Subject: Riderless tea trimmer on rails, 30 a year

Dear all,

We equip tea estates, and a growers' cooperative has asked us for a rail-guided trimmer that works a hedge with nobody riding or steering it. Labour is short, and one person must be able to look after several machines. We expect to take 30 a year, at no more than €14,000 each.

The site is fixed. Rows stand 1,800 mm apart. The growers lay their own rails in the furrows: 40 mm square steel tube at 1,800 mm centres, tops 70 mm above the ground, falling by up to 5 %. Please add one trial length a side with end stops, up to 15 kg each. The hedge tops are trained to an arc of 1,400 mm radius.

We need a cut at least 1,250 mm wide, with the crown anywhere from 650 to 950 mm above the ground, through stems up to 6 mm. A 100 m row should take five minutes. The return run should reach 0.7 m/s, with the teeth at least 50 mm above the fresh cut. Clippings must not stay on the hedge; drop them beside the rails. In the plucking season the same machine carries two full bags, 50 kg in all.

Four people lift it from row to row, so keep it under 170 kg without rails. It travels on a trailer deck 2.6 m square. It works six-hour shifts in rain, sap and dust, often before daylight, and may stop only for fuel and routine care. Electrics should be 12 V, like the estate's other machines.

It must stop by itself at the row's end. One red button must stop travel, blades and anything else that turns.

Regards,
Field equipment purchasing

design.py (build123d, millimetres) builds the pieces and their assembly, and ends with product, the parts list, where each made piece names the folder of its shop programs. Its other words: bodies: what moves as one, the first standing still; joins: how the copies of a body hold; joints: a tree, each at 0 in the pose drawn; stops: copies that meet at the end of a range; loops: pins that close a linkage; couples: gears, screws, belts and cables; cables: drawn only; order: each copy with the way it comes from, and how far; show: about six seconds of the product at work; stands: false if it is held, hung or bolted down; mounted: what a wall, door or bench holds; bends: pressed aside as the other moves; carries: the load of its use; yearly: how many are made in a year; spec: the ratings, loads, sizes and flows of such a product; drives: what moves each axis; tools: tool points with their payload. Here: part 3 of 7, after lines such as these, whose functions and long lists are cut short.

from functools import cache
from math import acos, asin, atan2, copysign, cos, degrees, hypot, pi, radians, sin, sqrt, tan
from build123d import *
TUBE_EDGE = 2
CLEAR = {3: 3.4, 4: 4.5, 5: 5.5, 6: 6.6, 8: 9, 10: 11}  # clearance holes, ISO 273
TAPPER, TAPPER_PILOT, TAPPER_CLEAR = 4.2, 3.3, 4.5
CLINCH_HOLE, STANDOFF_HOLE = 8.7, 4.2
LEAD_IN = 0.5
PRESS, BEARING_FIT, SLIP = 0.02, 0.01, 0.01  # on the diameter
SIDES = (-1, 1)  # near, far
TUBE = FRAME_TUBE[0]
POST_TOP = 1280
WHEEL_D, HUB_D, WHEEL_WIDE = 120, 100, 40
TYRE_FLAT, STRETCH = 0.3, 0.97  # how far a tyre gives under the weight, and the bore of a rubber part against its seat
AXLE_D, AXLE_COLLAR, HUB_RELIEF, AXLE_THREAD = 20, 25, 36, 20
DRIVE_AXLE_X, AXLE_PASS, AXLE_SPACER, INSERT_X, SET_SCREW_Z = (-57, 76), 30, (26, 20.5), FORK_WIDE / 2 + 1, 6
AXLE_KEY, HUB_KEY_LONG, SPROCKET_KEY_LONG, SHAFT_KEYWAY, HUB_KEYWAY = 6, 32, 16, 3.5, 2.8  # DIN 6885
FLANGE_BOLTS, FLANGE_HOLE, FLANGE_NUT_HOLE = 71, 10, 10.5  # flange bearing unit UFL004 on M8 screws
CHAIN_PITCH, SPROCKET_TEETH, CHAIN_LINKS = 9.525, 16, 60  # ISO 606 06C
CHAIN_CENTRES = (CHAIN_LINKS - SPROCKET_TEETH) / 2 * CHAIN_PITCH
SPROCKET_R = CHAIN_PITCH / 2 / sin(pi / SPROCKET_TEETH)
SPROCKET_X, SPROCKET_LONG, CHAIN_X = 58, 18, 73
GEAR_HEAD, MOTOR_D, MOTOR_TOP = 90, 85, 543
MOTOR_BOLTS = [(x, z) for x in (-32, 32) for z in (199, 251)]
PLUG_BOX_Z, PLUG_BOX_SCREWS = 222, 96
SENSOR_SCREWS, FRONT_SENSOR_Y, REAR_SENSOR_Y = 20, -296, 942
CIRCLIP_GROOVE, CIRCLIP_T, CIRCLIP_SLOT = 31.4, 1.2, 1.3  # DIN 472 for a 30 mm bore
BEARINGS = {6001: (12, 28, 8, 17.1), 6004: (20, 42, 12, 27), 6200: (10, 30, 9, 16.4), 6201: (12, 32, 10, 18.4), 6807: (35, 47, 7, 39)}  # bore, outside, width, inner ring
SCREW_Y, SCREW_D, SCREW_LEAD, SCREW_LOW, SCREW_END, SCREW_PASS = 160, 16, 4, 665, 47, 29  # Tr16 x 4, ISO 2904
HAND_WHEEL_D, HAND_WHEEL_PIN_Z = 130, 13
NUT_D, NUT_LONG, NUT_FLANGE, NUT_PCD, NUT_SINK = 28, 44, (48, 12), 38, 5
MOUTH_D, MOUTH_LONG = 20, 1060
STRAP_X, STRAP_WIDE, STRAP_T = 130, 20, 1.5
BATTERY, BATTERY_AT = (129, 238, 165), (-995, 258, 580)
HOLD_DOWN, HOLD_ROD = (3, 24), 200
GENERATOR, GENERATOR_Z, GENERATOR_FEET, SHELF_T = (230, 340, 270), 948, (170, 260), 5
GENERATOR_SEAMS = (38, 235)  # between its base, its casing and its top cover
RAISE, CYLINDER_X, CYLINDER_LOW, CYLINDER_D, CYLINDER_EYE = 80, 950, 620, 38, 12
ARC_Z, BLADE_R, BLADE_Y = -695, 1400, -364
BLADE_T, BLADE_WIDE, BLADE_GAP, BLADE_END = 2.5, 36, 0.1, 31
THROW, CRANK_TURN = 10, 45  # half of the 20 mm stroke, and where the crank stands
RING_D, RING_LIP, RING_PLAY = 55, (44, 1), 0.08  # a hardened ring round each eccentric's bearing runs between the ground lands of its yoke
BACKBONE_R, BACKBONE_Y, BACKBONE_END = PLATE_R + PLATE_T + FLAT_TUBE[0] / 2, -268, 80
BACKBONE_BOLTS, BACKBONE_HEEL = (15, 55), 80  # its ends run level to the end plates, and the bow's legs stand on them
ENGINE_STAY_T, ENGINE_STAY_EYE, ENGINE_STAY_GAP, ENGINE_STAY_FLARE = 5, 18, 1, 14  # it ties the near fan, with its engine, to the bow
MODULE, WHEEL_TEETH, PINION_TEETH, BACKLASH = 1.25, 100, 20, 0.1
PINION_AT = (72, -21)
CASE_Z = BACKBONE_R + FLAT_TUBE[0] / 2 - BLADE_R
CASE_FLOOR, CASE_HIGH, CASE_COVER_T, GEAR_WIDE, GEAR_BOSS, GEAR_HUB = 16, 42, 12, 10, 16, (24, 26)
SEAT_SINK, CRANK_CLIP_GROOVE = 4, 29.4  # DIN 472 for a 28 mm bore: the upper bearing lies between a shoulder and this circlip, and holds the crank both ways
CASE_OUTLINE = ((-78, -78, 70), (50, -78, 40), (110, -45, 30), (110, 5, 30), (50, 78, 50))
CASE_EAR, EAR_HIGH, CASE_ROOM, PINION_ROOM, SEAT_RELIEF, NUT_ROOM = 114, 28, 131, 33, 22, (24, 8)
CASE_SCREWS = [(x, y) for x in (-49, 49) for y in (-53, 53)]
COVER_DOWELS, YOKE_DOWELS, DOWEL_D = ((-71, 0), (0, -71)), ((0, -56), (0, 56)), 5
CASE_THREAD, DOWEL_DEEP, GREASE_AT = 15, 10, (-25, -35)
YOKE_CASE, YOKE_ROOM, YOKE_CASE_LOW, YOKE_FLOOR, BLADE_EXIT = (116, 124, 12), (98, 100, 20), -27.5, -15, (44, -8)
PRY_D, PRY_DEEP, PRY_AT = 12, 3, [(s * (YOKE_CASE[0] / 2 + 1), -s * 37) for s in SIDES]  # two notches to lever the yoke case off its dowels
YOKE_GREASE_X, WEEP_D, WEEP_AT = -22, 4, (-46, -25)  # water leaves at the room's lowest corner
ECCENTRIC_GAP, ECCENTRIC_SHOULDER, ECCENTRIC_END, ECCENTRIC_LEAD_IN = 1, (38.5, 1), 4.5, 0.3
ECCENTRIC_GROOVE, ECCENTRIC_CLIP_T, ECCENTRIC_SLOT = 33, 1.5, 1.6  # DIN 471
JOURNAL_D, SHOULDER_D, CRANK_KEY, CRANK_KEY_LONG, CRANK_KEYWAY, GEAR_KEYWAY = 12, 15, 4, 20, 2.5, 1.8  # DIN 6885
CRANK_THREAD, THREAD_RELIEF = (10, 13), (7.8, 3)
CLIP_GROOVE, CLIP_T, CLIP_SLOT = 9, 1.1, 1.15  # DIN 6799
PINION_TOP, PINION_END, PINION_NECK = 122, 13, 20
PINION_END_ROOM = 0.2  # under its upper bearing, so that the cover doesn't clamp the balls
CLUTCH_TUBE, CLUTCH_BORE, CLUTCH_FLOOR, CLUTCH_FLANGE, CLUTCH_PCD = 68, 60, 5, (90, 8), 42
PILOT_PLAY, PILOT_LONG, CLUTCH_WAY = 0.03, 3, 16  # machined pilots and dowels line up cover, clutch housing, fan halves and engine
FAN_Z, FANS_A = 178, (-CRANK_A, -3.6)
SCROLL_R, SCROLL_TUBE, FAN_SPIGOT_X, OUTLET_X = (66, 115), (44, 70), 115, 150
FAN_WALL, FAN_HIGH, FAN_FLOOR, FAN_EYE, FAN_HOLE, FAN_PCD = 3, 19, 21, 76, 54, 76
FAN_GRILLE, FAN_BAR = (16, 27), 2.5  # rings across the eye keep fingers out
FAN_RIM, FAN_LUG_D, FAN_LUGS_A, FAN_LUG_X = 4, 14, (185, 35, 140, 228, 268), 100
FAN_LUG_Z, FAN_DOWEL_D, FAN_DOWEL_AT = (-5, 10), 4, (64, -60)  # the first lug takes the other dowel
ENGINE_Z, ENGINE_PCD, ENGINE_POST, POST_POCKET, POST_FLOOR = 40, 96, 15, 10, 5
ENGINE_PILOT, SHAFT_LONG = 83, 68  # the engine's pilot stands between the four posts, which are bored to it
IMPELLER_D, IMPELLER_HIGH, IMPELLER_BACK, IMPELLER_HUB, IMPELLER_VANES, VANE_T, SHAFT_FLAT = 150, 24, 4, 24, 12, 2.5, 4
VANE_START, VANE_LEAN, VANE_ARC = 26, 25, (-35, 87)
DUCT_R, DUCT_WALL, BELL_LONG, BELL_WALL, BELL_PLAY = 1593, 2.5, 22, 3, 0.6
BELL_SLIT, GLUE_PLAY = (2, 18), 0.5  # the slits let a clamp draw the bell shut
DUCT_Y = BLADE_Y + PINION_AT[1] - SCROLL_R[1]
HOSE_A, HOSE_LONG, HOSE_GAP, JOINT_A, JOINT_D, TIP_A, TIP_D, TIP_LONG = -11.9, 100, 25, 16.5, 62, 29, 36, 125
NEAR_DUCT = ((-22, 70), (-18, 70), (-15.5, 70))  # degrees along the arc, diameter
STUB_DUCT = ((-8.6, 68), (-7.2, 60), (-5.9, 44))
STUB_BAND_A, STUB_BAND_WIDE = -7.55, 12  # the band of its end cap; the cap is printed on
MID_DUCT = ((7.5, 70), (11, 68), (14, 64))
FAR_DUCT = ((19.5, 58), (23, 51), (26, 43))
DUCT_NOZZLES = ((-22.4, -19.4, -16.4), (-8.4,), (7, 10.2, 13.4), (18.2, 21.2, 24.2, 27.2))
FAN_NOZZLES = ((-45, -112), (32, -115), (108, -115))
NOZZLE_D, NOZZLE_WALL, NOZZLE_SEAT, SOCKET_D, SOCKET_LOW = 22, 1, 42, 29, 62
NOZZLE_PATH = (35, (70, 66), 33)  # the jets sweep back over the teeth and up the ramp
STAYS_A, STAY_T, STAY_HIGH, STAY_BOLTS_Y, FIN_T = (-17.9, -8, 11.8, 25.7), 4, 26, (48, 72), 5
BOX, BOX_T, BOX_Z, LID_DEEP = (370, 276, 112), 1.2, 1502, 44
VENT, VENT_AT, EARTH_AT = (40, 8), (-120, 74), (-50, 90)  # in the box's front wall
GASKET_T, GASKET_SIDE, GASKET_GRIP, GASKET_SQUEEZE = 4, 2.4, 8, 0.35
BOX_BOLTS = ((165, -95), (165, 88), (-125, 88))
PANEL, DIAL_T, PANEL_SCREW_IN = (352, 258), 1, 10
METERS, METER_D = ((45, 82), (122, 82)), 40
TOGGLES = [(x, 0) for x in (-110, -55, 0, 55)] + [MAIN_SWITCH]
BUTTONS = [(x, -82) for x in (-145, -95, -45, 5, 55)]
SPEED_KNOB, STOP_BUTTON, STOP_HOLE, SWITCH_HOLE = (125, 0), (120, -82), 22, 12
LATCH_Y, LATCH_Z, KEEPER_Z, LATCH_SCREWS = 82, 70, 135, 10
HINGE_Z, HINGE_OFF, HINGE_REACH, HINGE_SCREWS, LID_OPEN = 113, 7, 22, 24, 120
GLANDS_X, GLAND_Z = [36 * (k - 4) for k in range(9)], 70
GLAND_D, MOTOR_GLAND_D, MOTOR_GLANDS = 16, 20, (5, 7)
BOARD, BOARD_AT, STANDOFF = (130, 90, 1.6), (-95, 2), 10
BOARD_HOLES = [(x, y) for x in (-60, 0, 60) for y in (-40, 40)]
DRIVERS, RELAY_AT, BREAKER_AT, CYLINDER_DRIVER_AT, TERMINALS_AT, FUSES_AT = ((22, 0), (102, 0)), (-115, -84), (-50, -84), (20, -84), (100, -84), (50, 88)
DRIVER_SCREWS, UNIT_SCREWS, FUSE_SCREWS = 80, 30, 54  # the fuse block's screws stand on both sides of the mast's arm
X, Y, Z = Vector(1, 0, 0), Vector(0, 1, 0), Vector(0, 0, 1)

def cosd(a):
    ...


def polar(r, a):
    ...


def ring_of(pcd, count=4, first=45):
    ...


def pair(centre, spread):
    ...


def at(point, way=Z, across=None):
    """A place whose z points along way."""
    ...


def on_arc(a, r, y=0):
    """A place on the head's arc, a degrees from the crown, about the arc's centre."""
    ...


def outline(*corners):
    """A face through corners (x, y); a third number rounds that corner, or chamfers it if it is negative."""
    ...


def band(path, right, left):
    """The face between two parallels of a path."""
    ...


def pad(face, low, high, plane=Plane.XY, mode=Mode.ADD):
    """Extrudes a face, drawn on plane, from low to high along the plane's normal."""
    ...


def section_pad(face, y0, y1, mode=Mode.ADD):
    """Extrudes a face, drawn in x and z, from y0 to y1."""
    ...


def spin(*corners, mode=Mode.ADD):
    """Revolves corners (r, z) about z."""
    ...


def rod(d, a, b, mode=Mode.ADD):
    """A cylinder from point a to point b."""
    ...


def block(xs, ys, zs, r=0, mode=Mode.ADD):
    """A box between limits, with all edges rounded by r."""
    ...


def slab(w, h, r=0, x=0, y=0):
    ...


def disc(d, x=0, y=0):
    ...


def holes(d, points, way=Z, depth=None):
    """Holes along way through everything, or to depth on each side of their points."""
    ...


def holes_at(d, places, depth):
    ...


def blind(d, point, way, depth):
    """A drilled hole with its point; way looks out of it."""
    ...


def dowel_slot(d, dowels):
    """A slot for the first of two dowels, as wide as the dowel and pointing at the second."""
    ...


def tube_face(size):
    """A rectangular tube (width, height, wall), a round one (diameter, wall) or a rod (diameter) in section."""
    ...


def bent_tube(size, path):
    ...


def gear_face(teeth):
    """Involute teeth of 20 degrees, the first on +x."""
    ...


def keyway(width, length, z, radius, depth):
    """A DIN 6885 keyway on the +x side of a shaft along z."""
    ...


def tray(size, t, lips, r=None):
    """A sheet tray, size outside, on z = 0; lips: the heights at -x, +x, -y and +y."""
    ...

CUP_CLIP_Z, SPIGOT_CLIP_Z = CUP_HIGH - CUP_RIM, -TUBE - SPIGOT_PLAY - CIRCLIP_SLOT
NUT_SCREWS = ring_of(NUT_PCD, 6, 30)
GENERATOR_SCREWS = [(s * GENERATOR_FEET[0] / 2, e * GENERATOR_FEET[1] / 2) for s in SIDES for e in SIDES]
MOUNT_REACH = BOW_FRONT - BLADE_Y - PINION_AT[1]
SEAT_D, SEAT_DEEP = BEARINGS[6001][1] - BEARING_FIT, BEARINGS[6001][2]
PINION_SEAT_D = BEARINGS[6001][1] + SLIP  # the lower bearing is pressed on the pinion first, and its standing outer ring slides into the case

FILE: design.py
TOP_JOURNAL_D = JOURNAL_D - SLIP  # the lightly loaded upper bearing is pressed into the cover, and slides over the pinion with it
GEAR_Z, GEAR_RISE = CASE_Z + CASE_FLOOR - SEAT_SINK, SEAT_SINK + 1
COVER_LOW = CASE_Z + CASE_HIGH
COVER_TOP = COVER_LOW + CASE_COVER_T
EAR_BOLTS = [(-s, BACKBONE_Y - BLADE_Y) for s in BACKBONE_BOLTS]


def make_yoke_case():
    with BuildPart() as p:
        pad(slab(*YOKE_CASE), YOKE_CASE_LOW, CASE_Z)
        pad(slab(*YOKE_ROOM), YOKE_FLOOR, CASE_Z, mode=Mode.SUBTRACT)
        block((0, YOKE_CASE[0]), (-BLADE_EXIT[0] / 2, BLADE_EXIT[0] / 2), (BLADE_EXIT[1], CASE_Z), mode=Mode.SUBTRACT)
        holes(SEAT_D, [(0, 0, YOKE_FLOOR)], depth=SEAT_DEEP)
        holes(SEAT_RELIEF, [(0, 0, YOKE_FLOOR)], depth=SEAT_DEEP + 1)
        for x, y in CASE_SCREWS:
            blind(5, (x, y, CASE_Z), Z, CASE_THREAD)
        pad(dowel_slot(DOWEL_D, YOKE_DOWELS), CASE_Z - DOWEL_DEEP, CASE_Z, mode=Mode.SUBTRACT)
        blind(DOWEL_D, (*YOKE_DOWELS[1], CASE_Z), Z, DOWEL_DEEP)
        rod(6, (YOKE_GREASE_X, -YOKE_CASE[1] / 2, 0), (YOKE_GREASE_X, 0, 0), Mode.SUBTRACT)
        holes(PRY_D, [(x, y, CASE_Z) for x, y in PRY_AT], depth=PRY_DEEP)
        holes(WEEP_D, [(*WEEP_AT, YOKE_CASE_LOW)], depth=YOKE_FLOOR - YOKE_CASE_LOW + 1)
    return p.part


WIPER_SEAM, WIPER_NOTCH, WIPER_T = 0.6, (BLADE_WIDE - 1, -2.9), (YOKE_CASE[0] - YOKE_ROOM[0]) / 2  # two felts close round the blades, which squeeze them by 0.5 to 1 mm
WIPER_HIGH = CASE_Z - WIPER_SEAM


def make_wiper():
    with BuildPart() as p:
        pad(slab(BLADE_EXIT[0], WIPER_HIGH), 0, WIPER_T)
    return p.part


def make_lower_wiper():
    (wide, low), (notch, floor) = BLADE_EXIT, WIPER_NOTCH
    with BuildPart() as p:
        pad(outline((-wide / 2, low), (wide / 2, low), (wide / 2, WIPER_SEAM), (notch / 2, WIPER_SEAM), (notch / 2, floor), (-notch / 2, floor), (-notch / 2, WIPER_SEAM), (-wide / 2, WIPER_SEAM)), 0, WIPER_T)
    return p.part


CASE_FACE = outline(*CASE_OUTLINE, (10, CASE_EAR, 16), (CASE_OUTLINE[0][0], CASE_EAR, 16))
COVER_FACE = outline(*CASE_OUTLINE, (CASE_OUTLINE[0][0], CASE_OUTLINE[-1][1], CASE_OUTLINE[0][2]))


def make_gear_case():
    with BuildPart() as p:
        pad(CASE_FACE, CASE_Z, COVER_LOW)
        block((-CASE_EAR, CASE_EAR), (CASE_OUTLINE[-1][1], CASE_EAR), (CASE_Z + EAR_HIGH, COVER_LOW), mode=Mode.SUBTRACT)
        holes(CASE_ROOM, [(0, 0, COVER_LOW)], depth=CASE_HIGH - CASE_FLOOR)
        holes(PINION_ROOM, [(*PINION_AT, COVER_LOW)], depth=CASE_HIGH - CASE_FLOOR)
        holes(SEAT_D, [(0, 0, GEAR_Z)], depth=SEAT_DEEP)
        holes(PINION_SEAT_D, [(*PINION_AT, GEAR_Z)], depth=SEAT_DEEP)
        rod(CRANK_CLIP_GROOVE, (0, 0, GEAR_Z), (0, 0, GEAR_Z + CIRCLIP_SLOT), Mode.SUBTRACT)
        holes(SEAT_RELIEF, [(0, 0, 0)])
        holes(SEAT_RELIEF, [(*PINION_AT, GEAR_Z)], depth=SEAT_DEEP + 1)
        holes(CLEAR[5], [(x, y, 0) for x, y in CASE_SCREWS])
        holes(DOWEL_D, [(x, y, 0) for x, y in COVER_DOWELS + YOKE_DOWELS])
        holes(CLEAR[8], [(x, y, 0) for x, y in EAR_BOLTS])
    return p.part


CLUTCH_SCREWS = [(PINION_AT[0] + x, PINION_AT[1] + y) for x, y in ring_of(CLUTCH_PCD)]


def make_gear_cover():
    with BuildPart() as p:
        pad(COVER_FACE, COVER_LOW, COVER_TOP)
        holes(SEAT_D, [(*PINION_AT, COVER_LOW)], depth=SEAT_DEEP + PINION_END_ROOM)
        holes(SEAT_RELIEF, [(*PINION_AT, 0)])
        holes(NUT_ROOM[0], [(0, 0, COVER_LOW)], depth=NUT_ROOM[1])
        holes(CLEAR[5], [(x, y, 0) for x, y in CASE_SCREWS])
        pad(dowel_slot(DOWEL_D, COVER_DOWELS), COVER_LOW, COVER_TOP, mode=Mode.SUBTRACT)
        holes(DOWEL_D, [(*COVER_DOWELS[1], 0)])
        holes(5, [(x, y, 0) for x, y in CLUTCH_SCREWS])
        holes(6, [(*GREASE_AT, 0)])
    return p.part


ECCENTRIC_D, RING_BORE, ECCENTRIC_WIDE, _ = BEARINGS[6807]
ECCENTRIC_LOW = ECCENTRIC_GAP + ECCENTRIC_SHOULDER[1]
ECCENTRIC_CLIP_Z = ECCENTRIC_LOW + ECCENTRIC_WIDE
ECCENTRIC_TOP = ECCENTRIC_CLIP_Z + ECCENTRIC_END
CRANK_NUT_Z = GEAR_Z + GEAR_HUB[1]
CRANK_SEAT_TOP = CRANK_NUT_Z - THREAD_RELIEF[1]
CRANK_KEY_Z = (GEAR_Z + CRANK_SEAT_TOP) / 2
LOW_JOURNAL_D = JOURNAL_D - SLIP  # it slides in its bearing, so that the yoke case comes off by hand when the blades are sharpened


def crank_shaft(disc_d, stock=0):
    """The shaft on the crank's own axis, with a disc of this diameter where the eccentrics lie. The wheel's nut goes on its upper end."""
    r, shoulder, low, top = (JOURNAL_D + BEARING_FIT) / 2, SHOULDER_D / 2 - 0.5, YOKE_FLOOR - SEAT_DEEP, CRANK_SEAT_TOP + CRANK_THREAD[1]
    foot = LOW_JOURNAL_D / 2 + stock
    spin((0, low), (foot, low, -LEAD_IN), (foot, YOKE_FLOOR), (shoulder, YOKE_FLOOR), (shoulder, -ECCENTRIC_TOP), (disc_d / 2, -ECCENTRIC_TOP), (disc_d / 2, ECCENTRIC_TOP), (shoulder, ECCENTRIC_TOP),
         (shoulder, GEAR_Z - SEAT_DEEP), (r, GEAR_Z - SEAT_DEEP), (r, CRANK_SEAT_TOP, -LEAD_IN), (CRANK_THREAD[0] / 2, CRANK_SEAT_TOP), (CRANK_THREAD[0] / 2, top, -1), (0, top))
    spin((THREAD_RELIEF[0] / 2, CRANK_SEAT_TOP), (r, CRANK_SEAT_TOP), (r, CRANK_NUT_Z), (THREAD_RELIEF[0] / 2, CRANK_NUT_Z), mode=Mode.SUBTRACT)


def eccentric(side, d):
    return disc(d, 0, side * THROW)


def make_crank():
    r, groove, slot = (ECCENTRIC_D + BEARING_FIT) / 2, ECCENTRIC_GROOVE / 2, ECCENTRIC_CLIP_Z + ECCENTRIC_SLOT
    with BuildPart() as seat:
        spin((0, ECCENTRIC_GAP), (ECCENTRIC_SHOULDER[0] / 2, ECCENTRIC_GAP), (ECCENTRIC_SHOULDER[0] / 2, ECCENTRIC_LOW), (r, ECCENTRIC_LOW), (r, ECCENTRIC_CLIP_Z),
             (groove, ECCENTRIC_CLIP_Z), (groove, slot), (r, slot), (r, ECCENTRIC_TOP, -ECCENTRIC_LEAD_IN), (0, ECCENTRIC_TOP))
    with BuildPart() as p:
        crank_shaft(SHOULDER_D)
        block((-JOURNAL_D, JOURNAL_D), (-JOURNAL_D, JOURNAL_D), (-ECCENTRIC_TOP, ECCENTRIC_TOP), mode=Mode.SUBTRACT)
        add([Pos(0, side * THROW, 0) * Rot(90 - 90 * side, 0, 0) * seat.part for side in SIDES])
        pad((eccentric(1, ECCENTRIC_SHOULDER[0]) & eccentric(-1, ECCENTRIC_SHOULDER[0])).face(), -ECCENTRIC_GAP, ECCENTRIC_GAP)
        keyway(CRANK_KEY, CRANK_KEY_LONG, CRANK_KEY_Z, JOURNAL_D / 2, CRANK_KEYWAY)
    return p.part


RING_SEAT = RING_BORE - BEARING_FIT  # both fits together take 0.017 of the bearing's C4 clearance of 0.028 to 0.046


def make_eccentric_ring(stock=0):
    """Its bearing is pressed in up to the lip, on z = 0."""
    r, seat, (lip, t) = RING_D / 2 + stock, RING_SEAT / 2 - stock, RING_LIP
    with BuildPart() as p:
        spin((lip / 2, -t), (r, -t, -LEAD_IN), (r, ECCENTRIC_WIDE, -LEAD_IN), (seat, ECCENTRIC_WIDE, -LEAD_IN), (seat, 0), (lip / 2, 0))
    return p.part


def gear_blank():
    r, bore, (hub, high) = MODULE * (WHEEL_TEETH + 2) / 2, JOURNAL_D / 2, GEAR_HUB
    spin((bore, 0), (GEAR_BOSS / 2, 0), (GEAR_BOSS / 2, GEAR_RISE), (r, GEAR_RISE), (r, GEAR_RISE + GEAR_WIDE), (hub / 2, GEAR_RISE + GEAR_WIDE), (hub / 2, high, -LEAD_IN), (bore, high))


def make_gear_wheel():
    with BuildPart() as p:
        gear_blank()
        pad(gear_face(WHEEL_TEETH), 0, GEAR_HUB[1], mode=Mode.INTERSECT)
        block((0, JOURNAL_D / 2 + GEAR_KEYWAY), (-CRANK_KEY / 2, CRANK_KEY / 2), (0, GEAR_HUB[1]), mode=Mode.SUBTRACT)
    return p.part


PINION_TEETH_Z = (GEAR_Z + GEAR_RISE - 0.5, GEAR_Z + GEAR_RISE + GEAR_WIDE + 1)
CLUTCH_LOW = PINION_TOP - PINION_END
MESH_A = degrees(atan2(PINION_AT[1], PINION_AT[0]))
PINION_TURN = MESH_A + (MESH_A - CRANK_TURN) * WHEEL_TEETH / PINION_TEETH + 180 + 180 / PINION_TEETH


def flat_bore():
    """It takes a 10 mm shaft with one flat."""
    return (disc(10.1) & slab(20, 20, 0, SHAFT_FLAT + 0.05 - 10)).face()


def pinion_blank(d, stock=0):
    r, shoulder, low, (z0, z1) = (JOURNAL_D + BEARING_FIT) / 2 + stock, SHOULDER_D / 2, GEAR_Z - SEAT_DEEP, PINION_TEETH_Z
    upper = TOP_JOURNAL_D / 2 + stock
    spin((0, low), (r, low, -LEAD_IN), (r, GEAR_Z), (shoulder, GEAR_Z), (shoulder, GEAR_Z + 0.5), (PINION_NECK / 2, GEAR_Z + 0.5), (PINION_NECK / 2, z0), (d / 2, z0), (d / 2, z1),
         (shoulder, z1), (shoulder, COVER_LOW), (upper, COVER_LOW), (upper, CLUTCH_LOW, -LEAD_IN), (5, CLUTCH_LOW), (5, PINION_TOP, -LEAD_IN), (0, PINION_TOP))


def make_pinion():
    with BuildPart() as p:
        pinion_blank(PINION_NECK + 1)
        pad(gear_face(PINION_TEETH), *PINION_TEETH_Z)
        block((SHAFT_FLAT, 6), (-6, 6), (CLUTCH_LOW, PINION_TOP), mode=Mode.SUBTRACT)
    return p.part


CLUTCH_HIGH = FAN_Z - FAN_FLOOR - COVER_TOP


def make_clutch_housing():
    flange, top, pilot = CLUTCH_FLANGE[0] / 2, CLUTCH_HIGH, (SEAT_RELIEF - PILOT_PLAY) / 2
    with BuildPart() as p:
        spin((CLUTCH_WAY / 2, -PILOT_LONG), (pilot, -PILOT_LONG, -LEAD_IN), (pilot, 0), (CLUTCH_TUBE / 2, 0, -LEAD_IN), (CLUTCH_TUBE / 2, top - CLUTCH_FLANGE[1]), (flange, top - CLUTCH_FLANGE[1]), (flange, top, -LEAD_IN),
             (CLUTCH_BORE / 2, top, -LEAD_IN), (CLUTCH_BORE / 2, CLUTCH_FLOOR), (CLUTCH_WAY / 2, CLUTCH_FLOOR))
        holes(CLEAR[5], [(x, y, 0) for x, y in ring_of(CLUTCH_PCD)])
        holes(5, [(x, y, 0) for x, y in ring_of(FAN_PCD)])
    return p.part


# Fans and duct

def scroll_at(a):
    """The scroll's centre radius and diameter, a degrees from its tongue."""
    return tuple(lo + (hi - lo) * a / 270 for lo, hi in (SCROLL_R, SCROLL_TUBE))


def circle_at(place, d):
    """A circle across a place's x axis."""
    return place * Plane((0, 0, 0), x_dir=Z, z_dir=X).location * disc(d)


def scroll(wall):
    """The fan's scroll, or with wall the room inside it."""
    turns = [3 * bool(wall) - 3, *range(30, 271, 30)]
    rings = [circle_at(Pos(*polar(scroll_at(a)[0], a)) * Rot(0, 0, a + 90), scroll_at(a)[1] - 2 * wall) for a in turns]
    rings += [circle_at(Pos(x, -SCROLL_R[1], 0), SCROLL_TUBE[1] - 2 * wall) for x in (45, 80, FAN_SPIGOT_X)]
    with BuildPart() as p:
        loft(rings)
        add(Solid.extrude(rings[-1], X * (OUTLET_X + wall - FAN_SPIGOT_X)))
        middle = [polar(scroll_at(a)[0] - wall, a) for a in range(15, 271, 15)]
        pad(outline(*middle, (38 - wall, -SCROLL_R[1]), (48 - wall, -40), (0, 0)), wall - FAN_HIGH, FAN_HIGH - wall)
        pad(disc(IMPELLER_D + 16 - 2 * wall), wall - FAN_HIGH, FAN_HIGH - wall)
    return p.part


FAN_LUGS = [polar(scroll_at(a)[0] + scroll_at(a)[1] / 2 + FAN_LUG_D / 2, a) for a in FAN_LUGS_A] + [(FAN_LUG_X, -SCROLL_R[1] + s * (SCROLL_TUBE[1] + FAN_LUG_D) / 2) for s in SIDES]
CASING_SCREWS, FAN_DOWELS = FAN_LUGS[1:], (FAN_LUGS[0], FAN_DOWEL_AT)

def make_engine_stay():
    """About the near fan's axis: from the bow's front face, two ears reach round the scroll and under its rear lugs."""
    (inner, outer), r, (first, last) = CASING_SCREWS[:2], ENGINE_STAY_EYE / 2, FAN_LUGS_A[1:3]
    ear = lambda x, y, s: [(x + s * ENGINE_STAY_FLARE, MOUNT_REACH), (x + s * r, y - r, r), (x - s * r, y - r)]
    round_scroll = Edge.make_three_point_arc(*[polar(scroll_at(a)[0] + scroll_at(a)[1] / 2 + ENGINE_STAY_GAP, a) for a in (first, (first + last) / 2, last)])
    with BuildPart() as p:
        pad(outline(*ear(*inner, 1), *ear(*outer, -1)[::-1]), 0, ENGINE_STAY_T)
        holes(2 * round_scroll.radius, [round_scroll.arc_center])
        holes(CLEAR[5], [(*inner, 0), (*outer, 0)])
    return p.part


@cache
def fan_casing():
    """Both halves of the casing before they are parted, and the room inside them."""
    rim = [Vector(*polar(scroll_at(a)[0] + scroll_at(a)[1] / 2 + FAN_RIM, a)) for a in range(0, 271, 30)]
    near, far, end = -SCROLL_R[1] - SCROLL_TUBE[1] / 2 - FAN_RIM, -SCROLL_R[1] + SCROLL_TUBE[1] / 2 + FAN_RIM, OUTLET_X - BELL_LONG - 4
    corners = [rim[-1], (end, near), (end, far), (74, far), (74, -50), (rim[0].X, -10), rim[0]]
    with BuildPart() as p:
        add(scroll(0))
        pad(Face(Wire([Edge.make_spline(rim), *[Edge.make_line(a, b) for a, b in zip(corners, corners[1:])]])), -FAN_WALL, FAN_WALL)
        for (x, y), a in zip(FAN_LUGS, (*FAN_LUGS_A, -90, 90)):
            pad(Pos(x, y, 0) * Rot(0, 0, a) * slab(2 * FAN_LUG_D, FAN_LUG_D, FAN_LUG_D / 2, -FAN_LUG_D / 2), *FAN_LUG_Z)
        pad(disc(FAN_LUG_D - 2, *FAN_DOWEL_AT), *FAN_LUG_Z)
    return p.part, scroll(FAN_WALL)


def fan_top_shapes(stock=0):
    """The casting's outside, with the engine's posts, and its hollow, with the inlet's slots and the pockets for the engine's screws; stock lies on the faces that are milled."""
    casing, room = fan_casing()
    deck = (FAN_HIGH - FAN_WALL - 1, FAN_HIGH)
    with BuildPart() as outside:
        add(casing)
        for x, y in ring_of(ENGINE_PCD):
            rod(ENGINE_POST, (x, y, FAN_HIGH - 1), (x, y, ENGINE_Z + stock))
        split(bisect_by=Plane.XY.offset(-stock), keep=Keep.TOP)
    with BuildPart() as hollow:
        pad(disc(FAN_EYE), *deck)
        for r in FAN_GRILLE:
            pad(tube_face((2 * (r + FAN_BAR), FAN_BAR)), *deck, mode=Mode.SUBTRACT)
        for a in (45, 135):
            pad(Rot(0, 0, a) * slab(FAN_EYE + 2, FAN_BAR), *deck, mode=Mode.SUBTRACT)
        pad(disc(2 * FAN_GRILLE[0]), *deck)
        add(room)
        for x, y in ring_of(ENGINE_PCD):
            rod(POST_POCKET, (x, y, deck[0]), (x, y, ENGINE_Z - POST_FLOOR))
    return outside.part, hollow.part


def make_fan_top():
    outside, hollow = fan_top_shapes()
    with BuildPart() as p:
        add(outside)
        add(hollow, mode=Mode.SUBTRACT)
        holes(ENGINE_PILOT, [(0, 0, ENGINE_Z)], depth=PILOT_LONG + 0.5)
        holes(CLEAR[5], [(x, y, 0) for x, y in ring_of(ENGINE_PCD)])
        holes(5, [(x, y, 0) for x, y in CASING_SCREWS], depth=FAN_LUG_Z[1])
        pad(dowel_slot(FAN_DOWEL_D, FAN_DOWELS), 0, FAN_LUG_Z[1], mode=Mode.SUBTRACT)
        holes(FAN_DOWEL_D, [(*FAN_DOWEL_AT, 0)], depth=FAN_LUG_Z[1])
    return p.part


def socket(place):
    """A nozzle's socket under a place on the air way."""
    down = lambda z: (place * Pos(0, 0, -z)).position
    rod(SOCKET_D, down(6), down(SOCKET_LOW))
    rod(NOZZLE_D + GLUE_PLAY, down(NOZZLE_SEAT), down(SOCKET_LOW), Mode.SUBTRACT)


def socket_way(place, mode):
    rod(NOZZLE_D - 2 * NOZZLE_WALL, (place * Pos(0, 0, -4)).position, (place * Pos(0, 0, -NOZZLE_SEAT)).position, mode)


def fan_bottom_shapes(stock=0):
    """The casting's outside, with its foot, pilot and sockets, and its hollow, with the ways for the clutch and the air; stock lies on the faces that are milled."""
    casing, room = fan_casing()
    low = -FAN_FLOOR - PILOT_LONG
    with BuildPart() as outside:
        add(casing)
        pad(disc(CLUTCH_FLANGE[0]), -FAN_FLOOR - stock, -FAN_HIGH + 1)
        pad(disc(CLUTCH_BORE - PILOT_PLAY + 2 * stock), low, -FAN_FLOOR)
        for x, y in FAN_NOZZLES:
            socket(Pos(x, y, 0))
        split(bisect_by=Plane.XY.offset(stock), keep=Keep.BOTTOM)
    with BuildPart() as hollow:
        add(room)
        pad(disc(FAN_HOLE), low, 0)
        for x, y in FAN_NOZZLES:
            socket_way(Pos(x, y, 0), Mode.ADD)
    return outside.part, hollow.part


def make_fan_bottom():
    outside, hollow = fan_bottom_shapes()
    with BuildPart() as p:
        add(outside)
        add(hollow, mode=Mode.SUBTRACT)
        holes(CLEAR[5], [(x, y, 0) for x, y in ring_of(FAN_PCD)])
        holes(CLEAR[5], [(x, y, 0) for x, y in CASING_SCREWS], depth=-FAN_LUG_Z[0])
        holes(FAN_DOWEL_D, [(x, y, 0) for x, y in FAN_DOWELS], depth=-FAN_LUG_Z[0])
    return p.part


def impeller_casting(stock=0):
    """A back plate with a hub and vanes; stock lies on both ends."""
    h, back = IMPELLER_HIGH / 2 + stock, IMPELLER_BACK - IMPELLER_HIGH / 2
    with BuildPart() as p:
        spin((0, -h), (IMPELLER_D / 2, -h), (IMPELLER_D / 2, back), (IMPELLER_HUB / 2, back, 10), (IMPELLER_HUB / 2, h), (0, h))
        for k in range(IMPELLER_VANES):  # curved backward
            a = 360 * k / IMPELLER_VANES
            pad(band((polar(VANE_START, a), a - VANE_LEAN, (VANE_ARC,)), -VANE_T / 2, VANE_T / 2), back - 1, h)
    return p.part


def make_impeller():
    with BuildPart() as p:
        add(impeller_casting())
        holes(JOURNAL_D, [(0, 0, 0)])
        block((0, JOURNAL_D / 2 + GEAR_KEYWAY), (-CRANK_KEY / 2, CRANK_KEY / 2), (-IMPELLER_HIGH, IMPELLER_HIGH), mode=Mode.SUBTRACT)
    return p.part


def fan_on_arc(a):
    return on_arc(a, BLADE_R, BLADE_Y) * Pos(*PINION_AT, FAN_Z)


def on_duct(a):
    return on_arc(a, DUCT_R, DUCT_Y)


OUTLETS = [fan_on_arc(a) * Pos(OUTLET_X, -SCROLL_R[1], 0) for a in FANS_A]
DUCT_HOMES = [on_duct(rows[1][0]) for rows in (NEAR_DUCT, STUB_DUCT, MID_DUCT, FAR_DUCT)]


def duct(number, first, rows, last, bell=0, spigot=(0, 0), land=None):
    """One length of the air duct, from first (place, diameter) through rows to last, with its nozzle sockets and the fin for its stay.
    bell: it starts with a bell over a spigot of that diameter; spigot: the straight lengths at its start and end; land: the place of a band's seat."""
    home = DUCT_HOMES[number].inverse()
    rings = [(home * place, d) for place, d in (first, *[(on_duct(a), d) for a, d in rows], last)]
    (start, d0), (end, d1) = rings[0], rings[-1]
    along = lambda place, x: (place * Pos(x, 0, 0)).position
    sockets, stay = [home * on_duct(a) for a in DUCT_NOZZLES[number]], home * on_duct(STAYS_A[number])
    with BuildPart() as p:
        loft([circle_at(place, d) for place, d in rings])
        if bell:
            rod(bell + BELL_PLAY + 2 * BELL_WALL, along(start, -BELL_LONG - 4), along(start, 3))
        if spigot[0]:
            rod(d0, along(start, -spigot[0]), along(start, 0))
        rod(d1, along(end, 0), along(end, spigot[1] or DUCT_WALL))
        if land:
            rod(JOINT_D + BELL_PLAY + 2 * BELL_WALL, *[along(home * land, s * STUB_BAND_WIDE / 2) for s in SIDES])
        for place in sockets:
            socket(place)
        pad(outline((0, -STAY_HIGH / 2), (STAY_BOLTS_Y[1] + 10, -STAY_HIGH / 2, 6), (STAY_BOLTS_Y[1] + 10, STAY_HIGH / 2, 6), (0, STAY_HIGH / 2)), 0, FIN_T, Plane(stay * Plane.YZ.location))
        loft([circle_at(place, d - 2 * DUCT_WALL) for place, d in rings], mode=Mode.SUBTRACT)
        rod(d0 - 2 * DUCT_WALL, along(start, -BELL_LONG - 10), along(start, 0), Mode.SUBTRACT)
        if bell:
            rod(bell + BELL_PLAY, along(start, -BELL_LONG - 10), along(start, -4), Mode.SUBTRACT)
            with Locations(*[start * Pos(-BELL_LONG - 4, 0, 0) * Rot(a, 0, 0) for a in (45, 135)]):
                Box(2 * BELL_SLIT[1], bell + 4 * BELL_WALL, BELL_SLIT[0], mode=Mode.SUBTRACT)
        if spigot[1]:
            rod(d1 - 2 * DUCT_WALL, along(end, 0), along(end, spigot[1]), Mode.SUBTRACT)
        for place in sockets:
            socket_way(place, Mode.SUBTRACT)
        holes_at(CLEAR[5], [stay * at((0, y, 0), X) for y in STAY_BOLTS_Y], 2 * FIN_T)
    return p.part


HOSE_GRIP = (HOSE_LONG - HOSE_GAP) / 2 - 8


def make_near_duct():
    d = SCROLL_TUBE[1]
    return duct(0, (OUTLETS[0] * Pos(4, 0, 0), d), NEAR_DUCT, (on_duct(HOSE_A) * Pos(-HOSE_LONG / 2, 0, 0), d), d, (0, HOSE_GRIP))


def make_duct_stub():
    return duct(1, (on_duct(HOSE_A) * Pos(HOSE_LONG / 2, 0, 0), SCROLL_TUBE[1]), STUB_DUCT[:2], (on_duct(STUB_DUCT[2][0]), STUB_DUCT[2][1]), 0, (HOSE_GRIP, 0), on_duct(STUB_BAND_A))


def make_mid_duct():
    d = SCROLL_TUBE[1]
    return duct(2, (OUTLETS[1] * Pos(4, 0, 0), d), MID_DUCT, (on_duct(JOINT_A) * Pos(-BELL_LONG - 4, 0, 0), JOINT_D), d, (0, BELL_LONG + 4))


def make_far_duct():
    return duct(3, (on_duct(JOINT_A) * Pos(4, 0, 0), JOINT_D), FAR_DUCT, (on_duct(TIP_A) * Pos(-20, 0, 0), TIP_D), JOINT_D, (0, 20))


def make_duct_tip():
    spigot = (TIP_D - GLUE_PLAY) / 2 - DUCT_WALL
    with BuildPart() as p:
        spin((0, -18), (spigot, -18, -LEAD_IN), (spigot, 0), (TIP_D / 2, 0), (TIP_D / 2, 4), (9, TIP_LONG, -1), (0, TIP_LONG))
    return p.part


NOZZLE_LINE = ((0, 0), -90, NOZZLE_PATH)


def make_nozzle():
    with BuildPart() as p:
        bent_tube((NOZZLE_D, NOZZLE_WALL), NOZZLE_LINE)
    return p.part


# Control box

BOARD_SCREWS = [(BOARD_AT[0] + x, BOARD_AT[1] + y) for x, y in BOARD_HOLES]
BOX_UNIT_SCREWS = [q for c in DRIVERS for q in pair(c, DRIVER_SCREWS)] + [q for c in (RELAY_AT, BREAKER_AT, CYLINDER_DRIVER_AT, TERMINALS_AT) for q in pair(c, UNIT_SCREWS)] + pair(FUSES_AT, FUSE_SCREWS)
PANEL_SCREWS = [(s * (PANEL[0] / 2 - PANEL_SCREW_IN), e * (PANEL[1] / 2 - PANEL_SCREW_IN)) for s in SIDES for e in SIDES]
VENT_PLACE, EARTH_PLACE = [at((BOX[0] / 2, y, z), X, Z) for y, z in (VENT_AT, EARTH_AT)]
LID_TOP = BOX[2] + (1 - GASKET_SQUEEZE) * GASKET_T + LID_DEEP


def wall_holes(latch_z, hinge_z):
    """Pilot holes for the latches in the front wall and for the hinges in the rear one."""
    for s, apart, z in ((1, LATCH_SCREWS, latch_z), (-1, HINGE_SCREWS, hinge_z)):
        holes(TAPPER_PILOT, [(s * BOX[0] / 2, y, z) for e in SIDES for _, y in pair((0, e * LATCH_Y), apart)], X, 4)


def shell(high):
    """The control box or its lid: a tray whose lips meet at the corners. The corners are welded and dressed."""
    x, y, t = BOX[0] / 2, BOX[1] / 2, BOX_T
    tray(BOX[:2], t, (high,) * 4)
    for s in SIDES:
        block(sorted((s * x, s * (x - t))), (t + 0.2 - y, y - t - 0.2), (3 * t, high))
        block((-x, x), sorted((s * y, s * (y - t))), (3 * t, high))


def make_box():
    with BuildPart() as p:
        shell(BOX[2])
        holes(CLEAR[6], [(x, y, 0) for x, y in BOX_BOLTS])
        holes(STANDOFF_HOLE, [(x, y, 0) for x, y in BOARD_SCREWS])
        holes(CLEAR[4], [(x, y, 0) for x, y in BOX_UNIT_SCREWS])
        for k, x in enumerate(GLANDS_X):
            holes((MOTOR_GLAND_D if k in MOTOR_GLANDS else GLAND_D) + 0.2, [(x, -BOX[1] / 2, GLAND_Z)], Y, 4)
        wall_holes(LATCH_Z, HINGE_Z - HINGE_REACH)
        pad(slab(VENT[0] + 0.4, VENT[1] + 0.4, 2), -4, 4, Plane(VENT_PLACE), Mode.SUBTRACT)
        holes_at(CLEAR[5], [EARTH_PLACE], 4)
    return p.part


def panel_holes(meter_play):
    for d, points in ((METER_D + meter_play, METERS), (SWITCH_HOLE + 0.3, TOGGLES + BUTTONS), (STOP_HOLE + 0.3, [SPEED_KNOB, STOP_BUTTON])):
        holes(d, [(x, y, 0) for x, y in points])


def make_lid():
    """Its face lies on z = 0, and its rim points to -z."""
    with BuildPart() as p:
        shell(LID_DEEP)
        mirror(about=Plane.XY, mode=Mode.REPLACE)
        panel_holes(0.4)
        holes(TAPPER_PILOT, [(x, y, 0) for x, y in PANEL_SCREWS])
        wall_holes(KEEPER_Z - LID_TOP, HINGE_Z + HINGE_REACH - LID_TOP)
    return p.part


def make_panel():
    with BuildPart() as p:
        pad(slab(*PANEL, 5), 0, DIAL_T)
        panel_holes(2)
        holes(TAPPER_CLEAR, [(x, y, 0) for x, y in PANEL_SCREWS])
    return p.part


def make_board():
    with BuildPart() as p:
        pad(slab(*BOARD[:2]), 0, BOARD[2])
        holes(3.2, [(x, y, 0) for x, y in BOARD_HOLES])
    return p.part


# Standard parts

HEXAGONS = {4: (7, 2.8, 3.2), 5: (8, 3.5, 4.7), 6: (10, 4, 5.2), 8: (13, 5.3, 6.8), 10: (16, 6.4, 8.4), 12: (18, 7.5, 6), 16: (24, 10, 8), 20: (30, 12.5, 10)}  # across flats, bolt head, nut
PITCHES = {3: 0.5, 4: 0.7, 5: 0.8, 6: 1, 8: 1.25, 10: 1.5, 12: 1, 16: 1.5, 20: 1.5, 22: 1.5}


def hexagon(flats):
    return outline(*[polar(flats / 2 / cosd(30), 60 * k) for k in range(6)])


def shank(d, length):
    spin((0, -length), (d / 2, -length, -min(0.6, 0.12 * d)), (d / 2, 0), (0, 0))


def make_hex_bolt(d, length):
    with BuildPart() as p:
        shank(d, length)
        pad(hexagon(HEXAGONS[d][0]), 0, HEXAGONS[d][1])
    return p.part


def make_cap_screw(d, length):
    head = {4: 7, 5: 8.5, 6: 10, 8: 13, 10: 16}[d]
    with BuildPart() as p:
        shank(d, length)
        spin((0, 0), (head / 2, 0), (head / 2, d, -0.1 * d), (0, d))
        pad(hexagon(0.8 * d), 0.45 * d, d, mode=Mode.SUBTRACT)
    return p.part


def make_button_screw(d, length):
    head, high = {3: (5.7, 1.65), 4: (7.6, 2.2), 5: (9.5, 2.75), 6: (10.5, 3.3)}[d]
    with BuildPart() as p:
        shank(d, length)
        spin((0, 0), (head / 2, 0), (head / 2, 0.15 * high), (0.45 * head, 0.4 * high), (0.2 * head, high), (0, high))
    return p.part


def make_countersunk_screw():
    with BuildPart() as p:
        spin((0, -6), (1.5, -6, -0.3), (1.5, -1.86), (3.36, 0), (0, 0))
    return p.part


def make_tapping_screw(length):
    with BuildPart() as p:
        spin((0, -length), (0.4, -length), (TAPPER / 2, 3.36 - length), (TAPPER / 2, 0), (4, 0), (4, 2.02), (2.6, 3.49), (0, 3.49))
    return p.part


def make_set_screw():
    with BuildPart() as p:
        shank(5, 5)
        pad(hexagon(2.5), -2, 0, mode=Mode.SUBTRACT)
    return p.part


def make_threaded_rod():
    with BuildPart() as p:
        shank(6, HOLD_ROD)
    return p.part


def make_nut(d, collar=0):
    flats, _, high = HEXAGONS[d]
    with BuildPart() as p:
        pad(hexagon(flats), 0, high)
        if collar:
            spin((0, high), (0.47 * flats, high), (0.4 * flats, high + collar), (0, high + collar))
        holes(d, [(0, 0, 0)])
    return p.part


def make_ring(bore, outside, wide):
    with BuildPart() as p:
        spin((bore / 2, 0), (outside / 2, 0), (outside / 2, wide), (bore / 2, wide))
    return p.part


def make_inner_ring(number):
    bore, _, wide, ring = BEARINGS[number]
    return make_ring(bore, ring, wide)


def make_outer_ring(number):
    _, outside, wide, ring = BEARINGS[number]
    return make_ring(ring + 0.6, outside, wide)


def make_dowel(d, length):
    with BuildPart() as p:
        spin((0, 0), (d / 2, 0, -0.1 * d), (d / 2, length, -0.1 * d), (0, length))
    return p.part


def make_spring_pin(d, length):
    """As it sits in its hole; loose, it is 0.4 larger."""
    r = d / 2 + PRESS
    with BuildPart() as p:
        spin((0.3 * d, 0), (r, 0, -0.1 * d), (r, length, -0.1 * d), (0.3 * d, length))
        block((0, d), (-0.05 * d, 0.05 * d), (0, length), mode=Mode.SUBTRACT)
    return p.part


def make_circlip(groove):
    with BuildPart() as p:
        pad(tube_face((groove, 3)), 0, CIRCLIP_T)
        block((0, groove), (-3, 3), (0, CIRCLIP_T), mode=Mode.SUBTRACT)
    return p.part


def make_shaft_clip(groove, t):
    with BuildPart() as p:
        pad(tube_face((groove + 6, 3)), 0, t)
        block((0, groove), (-1.5, 1.5), (0, t), mode=Mode.SUBTRACT)
    return p.part


def make_key(width, length):
    """It lies in a keyway on the +x side of a shaft along z, with its underside at x = 0."""
    with BuildPart() as p:
        pad(slab(width, length, width / 2), 0, width, Plane.YZ)
    return p.part


def make_e_clip():
    with BuildPart() as p:
        pad(disc(18.5), 0, CLIP_T)
        holes(CLIP_GROOVE, [(0, 0, 0)])
        block((0, 10), (-3.8, 3.8), (0, CLIP_T), mode=Mode.SUBTRACT)
    return p.part


def make_clinch_nut(d=6, hole=CLINCH_HOLE, body=(11, 4), deep=0.9):
    with BuildPart() as p:
        spin((d / 2, -deep), (hole / 2, -deep), (hole / 2, 0), (body[0] / 2, 0), (body[0] / 2, body[1]), (d / 2, body[1]))
    return p.part


def make_tube_cap(size):
    w, h, wall = size
    with BuildPart() as p:
        pad(slab(w, h, TUBE_EDGE), 0, 3)
        chamfer(p.edges().group_by(Axis.Z)[-1], 1)
        pad(slab(w - 2 * wall, h - 2 * wall, 1), -8, 0)  # its barbed ribs, as they sit in the tube
        pad(slab(w - 4 * wall, h - 4 * wall), -8, 0, mode=Mode.SUBTRACT)
    return p.part


def make_mouth_bar_cap():
    r = MOUTH_D / 2
    with BuildPart() as p:
        spin((0, 0), (r - 4, 0), (r - 4, -8), (r - 2, -8), (r - 2, 0), (r, 0), (r, 3, -1), (0, 3))
        for z in (-7, -4):  # two barbs, 0.6 over the tube's bore
            spin((r - 3, z), (r - 2, z), (r - 1.7, z + 1.5), (r - 3, z + 1.5))
    return p.part


def make_tyre():
    with BuildPart() as p:
        spin((STRETCH * HUB_D / 2, -WHEEL_WIDE / 2), (WHEEL_D / 2, -WHEEL_WIDE / 2, 4), (WHEEL_D / 2, WHEEL_WIDE / 2, 4), (STRETCH * HUB_D / 2, WHEEL_WIDE / 2))
    return p.part


FLANGE_T = 11


def make_flange_housing():
    with BuildPart() as p:
        pad(outline((0, -39, 27), (FLANGE_BOLTS / 2 + 17, 0, 10), (0, 39, 27), (-FLANGE_BOLTS / 2 - 17, 0, 10)), 0, FLANGE_T)
        spin((0, 0), (25, 0), (24, 17, 2), (0, 17))
        holes(AXLE_D + 8.4, [(0, 0, 0)])
        holes(FLANGE_HOLE, [(s * FLANGE_BOLTS / 2, 0, 0) for s in SIDES])
    return p.part


def make_flange_insert():
    return make_ring(AXLE_D, AXLE_D + 8, SPROCKET_X - INSERT_X - 1)


def make_sprocket():
    mid = CHAIN_X - SPROCKET_X
    with BuildPart() as p:
        pad(disc(2 * SPROCKET_R + 4.5), mid - 2.15, mid + 2.15)
        holes(6.6, [(*polar(SPROCKET_R + 0.6, 360 * k / SPROCKET_TEETH), 0) for k in range(SPROCKET_TEETH)])
        rod(34, (0, 0, 0), (0, 0, SPROCKET_LONG))
        holes(AXLE_D, [(0, 0, 0)])
        block((0, AXLE_D / 2 + HUB_KEYWAY), (-AXLE_KEY / 2, AXLE_KEY / 2), (0, SPROCKET_LONG), mode=Mode.SUBTRACT)
        rod(5, (0, 0, SET_SCREW_Z), (AXLE_D, 0, SET_SCREW_Z), Mode.SUBTRACT)
    return p.part


def make_chain():
    """Its plates lie on both sides of the teeth."""
    loop = lambda r: slab(CHAIN_CENTRES + 2 * r, 2 * r, r, CHAIN_CENTRES / 2)
    with BuildPart() as p:
        pad(loop(SPROCKET_R + 4.5), -5, 5)
        pad(loop(SPROCKET_R - 4), -5, 5, mode=Mode.SUBTRACT)
        pad(loop(SPROCKET_R + 2.25), -2.4, 2.4, mode=Mode.SUBTRACT)
    return p.part


GEAR_HEAD_Z = (CHAIN_CENTRES - GEAR_HEAD / 2, CHAIN_CENTRES + 135)


def make_gear_head():
    """The parts of the gearmotor stand about the wheel's axle; x looks outward."""
    h = GEAR_HEAD / 2
    with BuildPart() as p:
        pad(slab(GEAR_HEAD, GEAR_HEAD, 5), GEAR_HEAD_Z[0], GEAR_HEAD_Z[1] - 75)
        pad(slab(GEAR_HEAD - 4, GEAR_HEAD - 4, 10), GEAR_HEAD_Z[1] - 75, GEAR_HEAD_Z[1] - 8)
        pad(slab(GEAR_HEAD, GEAR_HEAD, 8), GEAR_HEAD_Z[1] - 8, GEAR_HEAD_Z[1])
        rod(AXLE_D + 0.1, (-25, 0, CHAIN_CENTRES), (h, 0, CHAIN_CENTRES), Mode.SUBTRACT)
        rod(32.1, (-25, 0, CHAIN_CENTRES), (-5, 0, CHAIN_CENTRES), Mode.SUBTRACT)
        holes(6, [(x, s * h, z) for x, z in MOTOR_BOLTS for s in SIDES], Y, 14)
    return p.part


def make_travel_motor():
    with BuildPart() as p:
        spin((0, GEAR_HEAD_Z[1]), (MOTOR_D / 2, GEAR_HEAD_Z[1]), (MOTOR_D / 2, MOTOR_TOP - 112), (MOTOR_D / 2 + 1.5, MOTOR_TOP - 112), (MOTOR_D / 2 + 1.5, MOTOR_TOP - 106), (MOTOR_D / 2, MOTOR_TOP - 106), (MOTOR_D / 2, MOTOR_TOP - 55), (0, MOTOR_TOP - 55))
    return p.part


def make_motor_brake():
    with BuildPart() as p:
        spin((0, MOTOR_TOP - 55), (MOTOR_D / 2 + 1, MOTOR_TOP - 55), (MOTOR_D / 2 + 1, MOTOR_TOP, 8), (0, MOTOR_TOP))
    return p.part


def make_output_shaft():
    with BuildPart() as p:
        spin((0, -24.9), (16, -24.9), (16, -5.1), (AXLE_D / 2, -5.1), (AXLE_D / 2, DRIVE_AXLE_X[1] + 2, -1), (0, DRIVE_AXLE_X[1] + 2))
        keyway(AXLE_KEY, SPROCKET_KEY_LONG, SPROCKET_X + SPROCKET_LONG / 2, AXLE_D / 2, SHAFT_KEYWAY)
    return p.part


def make_plug_box():
    with BuildPart() as p:
        pad(slab(40, PLUG_BOX_SCREWS + 16, 5), 0, 3)
        block((-20, 20), (-40, 40), (1, 30), 4)
        holes(TAPPER_CLEAR, [(0, s * PLUG_BOX_SCREWS / 2, 0) for s in SIDES])
    return p.part


def make_end_sensor():
    with BuildPart() as p:
        block((-20, 20), (-12, 12), (0, 16), 1.5)
        holes(CLEAR[4], [(s * SENSOR_SCREWS / 2, 0, 0) for s in SIDES])
    return p.part


CUP_FLOOR = POST_TOP + TUBE + CUP_CLIP_Z - BEARINGS[6201][2]


def make_lead_screw():
    r, end = SCREW_D / 2, (BEARINGS[6201][0] + BEARING_FIT) / 2
    with BuildPart() as p:
        spin((0, SCREW_LOW - CUP_FLOOR), (r, SCREW_LOW - CUP_FLOOR, -2), (r, 0), (end, 0), (end, SCREW_END, -1), (0, SCREW_END))
        holes(4, [(0, 0, BEARINGS[6201][2] + HAND_WHEEL_PIN_Z)], X)
    return p.part


def make_lead_nut():
    bore, (flange, high) = SCREW_D / 2 + 0.05, NUT_FLANGE
    with BuildPart() as p:
        spin((bore, high - NUT_LONG), (NUT_D / 2, high - NUT_LONG, -1), (NUT_D / 2, 0), (flange / 2, 0), (flange / 2, high), (bore, high))
        with Locations(*[(x, y, high) for x, y in NUT_SCREWS]):
            CounterBoreHole(CLEAR[5] / 2, 4.5, NUT_SINK, high)
    return p.part


def make_hand_wheel():
    r, rim = HAND_WHEEL_D / 2, 14
    with BuildPart() as p:
        spin((6, 0), (9, 0), (9, 2), (15, 2), (15, 22, 4), (r - rim, 33), (r - rim / 2, 30, 4), (r, 33, 5), (r, 47, 6), (r - rim, 47, 6), (r - rim - 2, 38), (15, 30), (13, 37), (6, 37))
        with Locations((0, r - 12, 40)):
            add(Solid.revolve(Plane.XZ * outline((0, 0), (7, 0), (10, 68, 6), (0, 68)), 360, Axis.Z))
        holes(4, [(0, 0, HAND_WHEEL_PIN_Z)], X, 20)
    return p.part


def star(high):
    spin((0, 0), (11, 0), (11, high - 14), (24, high - 12, 2), (24, high, 5), (0, high))
    holes(13, [(*polar(27, 360 * k / 7), 0) for k in range(7)])


LOCK_STUD = 40


def make_lock_knob():
    with BuildPart() as p:
        star(28)
        shank(10, LOCK_STUD)
    return p.part


CLAMP_STUD = 45


def make_clamp_stud():
    with BuildPart() as p:
        shank(10, CLAMP_STUD)
        rod(10 + 4 * PRESS, (0, 0, -12), (0, 0, 0))  # its ribs, as they sit
        spin((0, 0), (9, 0), (9, 3, 1.5), (0, 3))
    return p.part


def make_clamp_knob():
    with BuildPart() as p:
        star(30)
        holes(10, [(0, 0, 0)], depth=20)
    return p.part


def make_battery():
    w, l, h = BATTERY
    with BuildPart() as p:
        pad(slab(w, l, 5), 0, h - 18)
    return p.part


def make_battery_lid():
    w, l, h = BATTERY
    with BuildPart() as p:
        pad(slab(w + 3, l + 3, 6), h - 18, h)
        for k in range(6):
            rod(18, (32, 36 * (k - 2.5), h), (32, 36 * (k - 2.5), h + 5))
        for s in SIDES:
            rod(17, (-38, s * 95, h), (-38, s * 95, h + 20))
    return p.part


def make_terminal_boot():
    with BuildPart() as p:
        block((-16, 16), (-15, 22), (0, 32), 6)
        rod(STRETCH * 17, (0, 0, 0), (0, 0, 20), Mode.SUBTRACT)
    return p.part


def make_generator_base():
    w, l, _ = GENERATOR
    with BuildPart() as p:
        pad(slab(w + 4, l + 4, 16), 16, GENERATOR_SEAMS[0])
        fillet(p.edges().group_by(Axis.Z)[0], 8)
        for x, y in GENERATOR_SCREWS:
            rod(34, (x, y, 0), (x, y, 24))
        holes(6, [(x, y, 0) for x, y in GENERATOR_SCREWS], depth=14)
    return p.part


def make_generator_cover():
    w, l, h = GENERATOR
    with BuildPart() as p:
        pad(slab(w + 4, l + 4, 16), GENERATOR_SEAMS[1], h)
        fillet(p.edges().group_by(Axis.Z)[-1], 14)
    return p.part


def make_generator():
    w, l, h = GENERATOR
    with BuildPart() as p:
        pad(slab(w, l, 14), *GENERATOR_SEAMS)
        for k in range(11):  # louvres
            block((-w / 2, 6 - w / 2), (-105, -55), (48 + 16 * k, 56 + 16 * k), mode=Mode.SUBTRACT)
        block((-w / 2, 3 - w / 2), (48, 51), (22, h), mode=Mode.SUBTRACT)
        block((-w / 2, 8 - w / 2), (-150, -118), (45, 225), mode=Mode.SUBTRACT)
        block((-w / 2, 8 - w / 2), (85, 130), (42, 98), mode=Mode.SUBTRACT)
        rod(30, (-w / 2, 10, 150), (8 - w / 2, 10, 150), Mode.SUBTRACT)
    return p.part


def make_generator_grille():
    x = -GENERATOR[0] / 2
    with BuildPart() as p:
        block((x + 1, x + 8), (-150, -118), (45, 225))
    return p.part


def make_generator_socket():
    x = -GENERATOR[0] / 2
    with BuildPart() as p:
        block((x - 4, x + 8), (85, 130), (42, 98))
        rod(22, (x - 12, 107, 70), (x, 107, 70))
    return p.part


def make_generator_switch():
    x = -GENERATOR[0] / 2
    with BuildPart() as p:
        rod(30, (x - 3, 10, 150), (x + 8, 10, 150))
        block((x - 12, x), (7, 13), (137, 163))
    return p.part


LAMP_STUD = 80


def make_lamp():
    with BuildPart() as p:
        rod(30, (0, 0, 0), (0, 0, 22))
        with Locations(at((0, 42, 60), (0, -1, -0.25))):
            add(Solid.revolve(Plane.XZ * outline((0, 0), (18, 0, 8), (40, 40, 30), (42, 85), (37, 85), (35, 81), (0, 83)), 360, Axis.Z))
        shank(8, LAMP_STUD)
    return p.part


def make_cylinder():
    """About its upper eye, whose bore lies along y."""
    r = CYLINDER_D / 2
    with BuildPart() as p:
        spin((0, -15), (r, -15, 3), (r, -105), (r - 4, -108), (r - 4, -150, 2), (7.05, -150), (7.05, -45), (0, -45))
        section_pad(slab(18, 30, 8.9, 0, -6), -CYLINDER_EYE / 2, CYLINDER_EYE / 2)
        holes(6.2, [(0, 0, 0)], Y)
    return p.part


def make_cable_strap():
    """About the middle of the rear arch's bar, with x to the rear; it holds the two cables that lie on the bar."""
    half, t = TUBE / 2, STRAP_T
    ring = lambda out: slab(TUBE + 2 * out, TUBE + MOTOR_CABLE_D + 2 * out, TUBE_EDGE + out, 0, MOTOR_CABLE_D / 2)
    with BuildPart() as p:
        pad(ring(t), -STRAP_WIDE / 2, STRAP_WIDE / 2)
        pad(ring(0), -STRAP_WIDE / 2, STRAP_WIDE / 2, mode=Mode.SUBTRACT)
        block((-half - 4 * t, -half - t), (-8, 8), (-STRAP_WIDE / 2, STRAP_WIDE / 2))
    return p.part
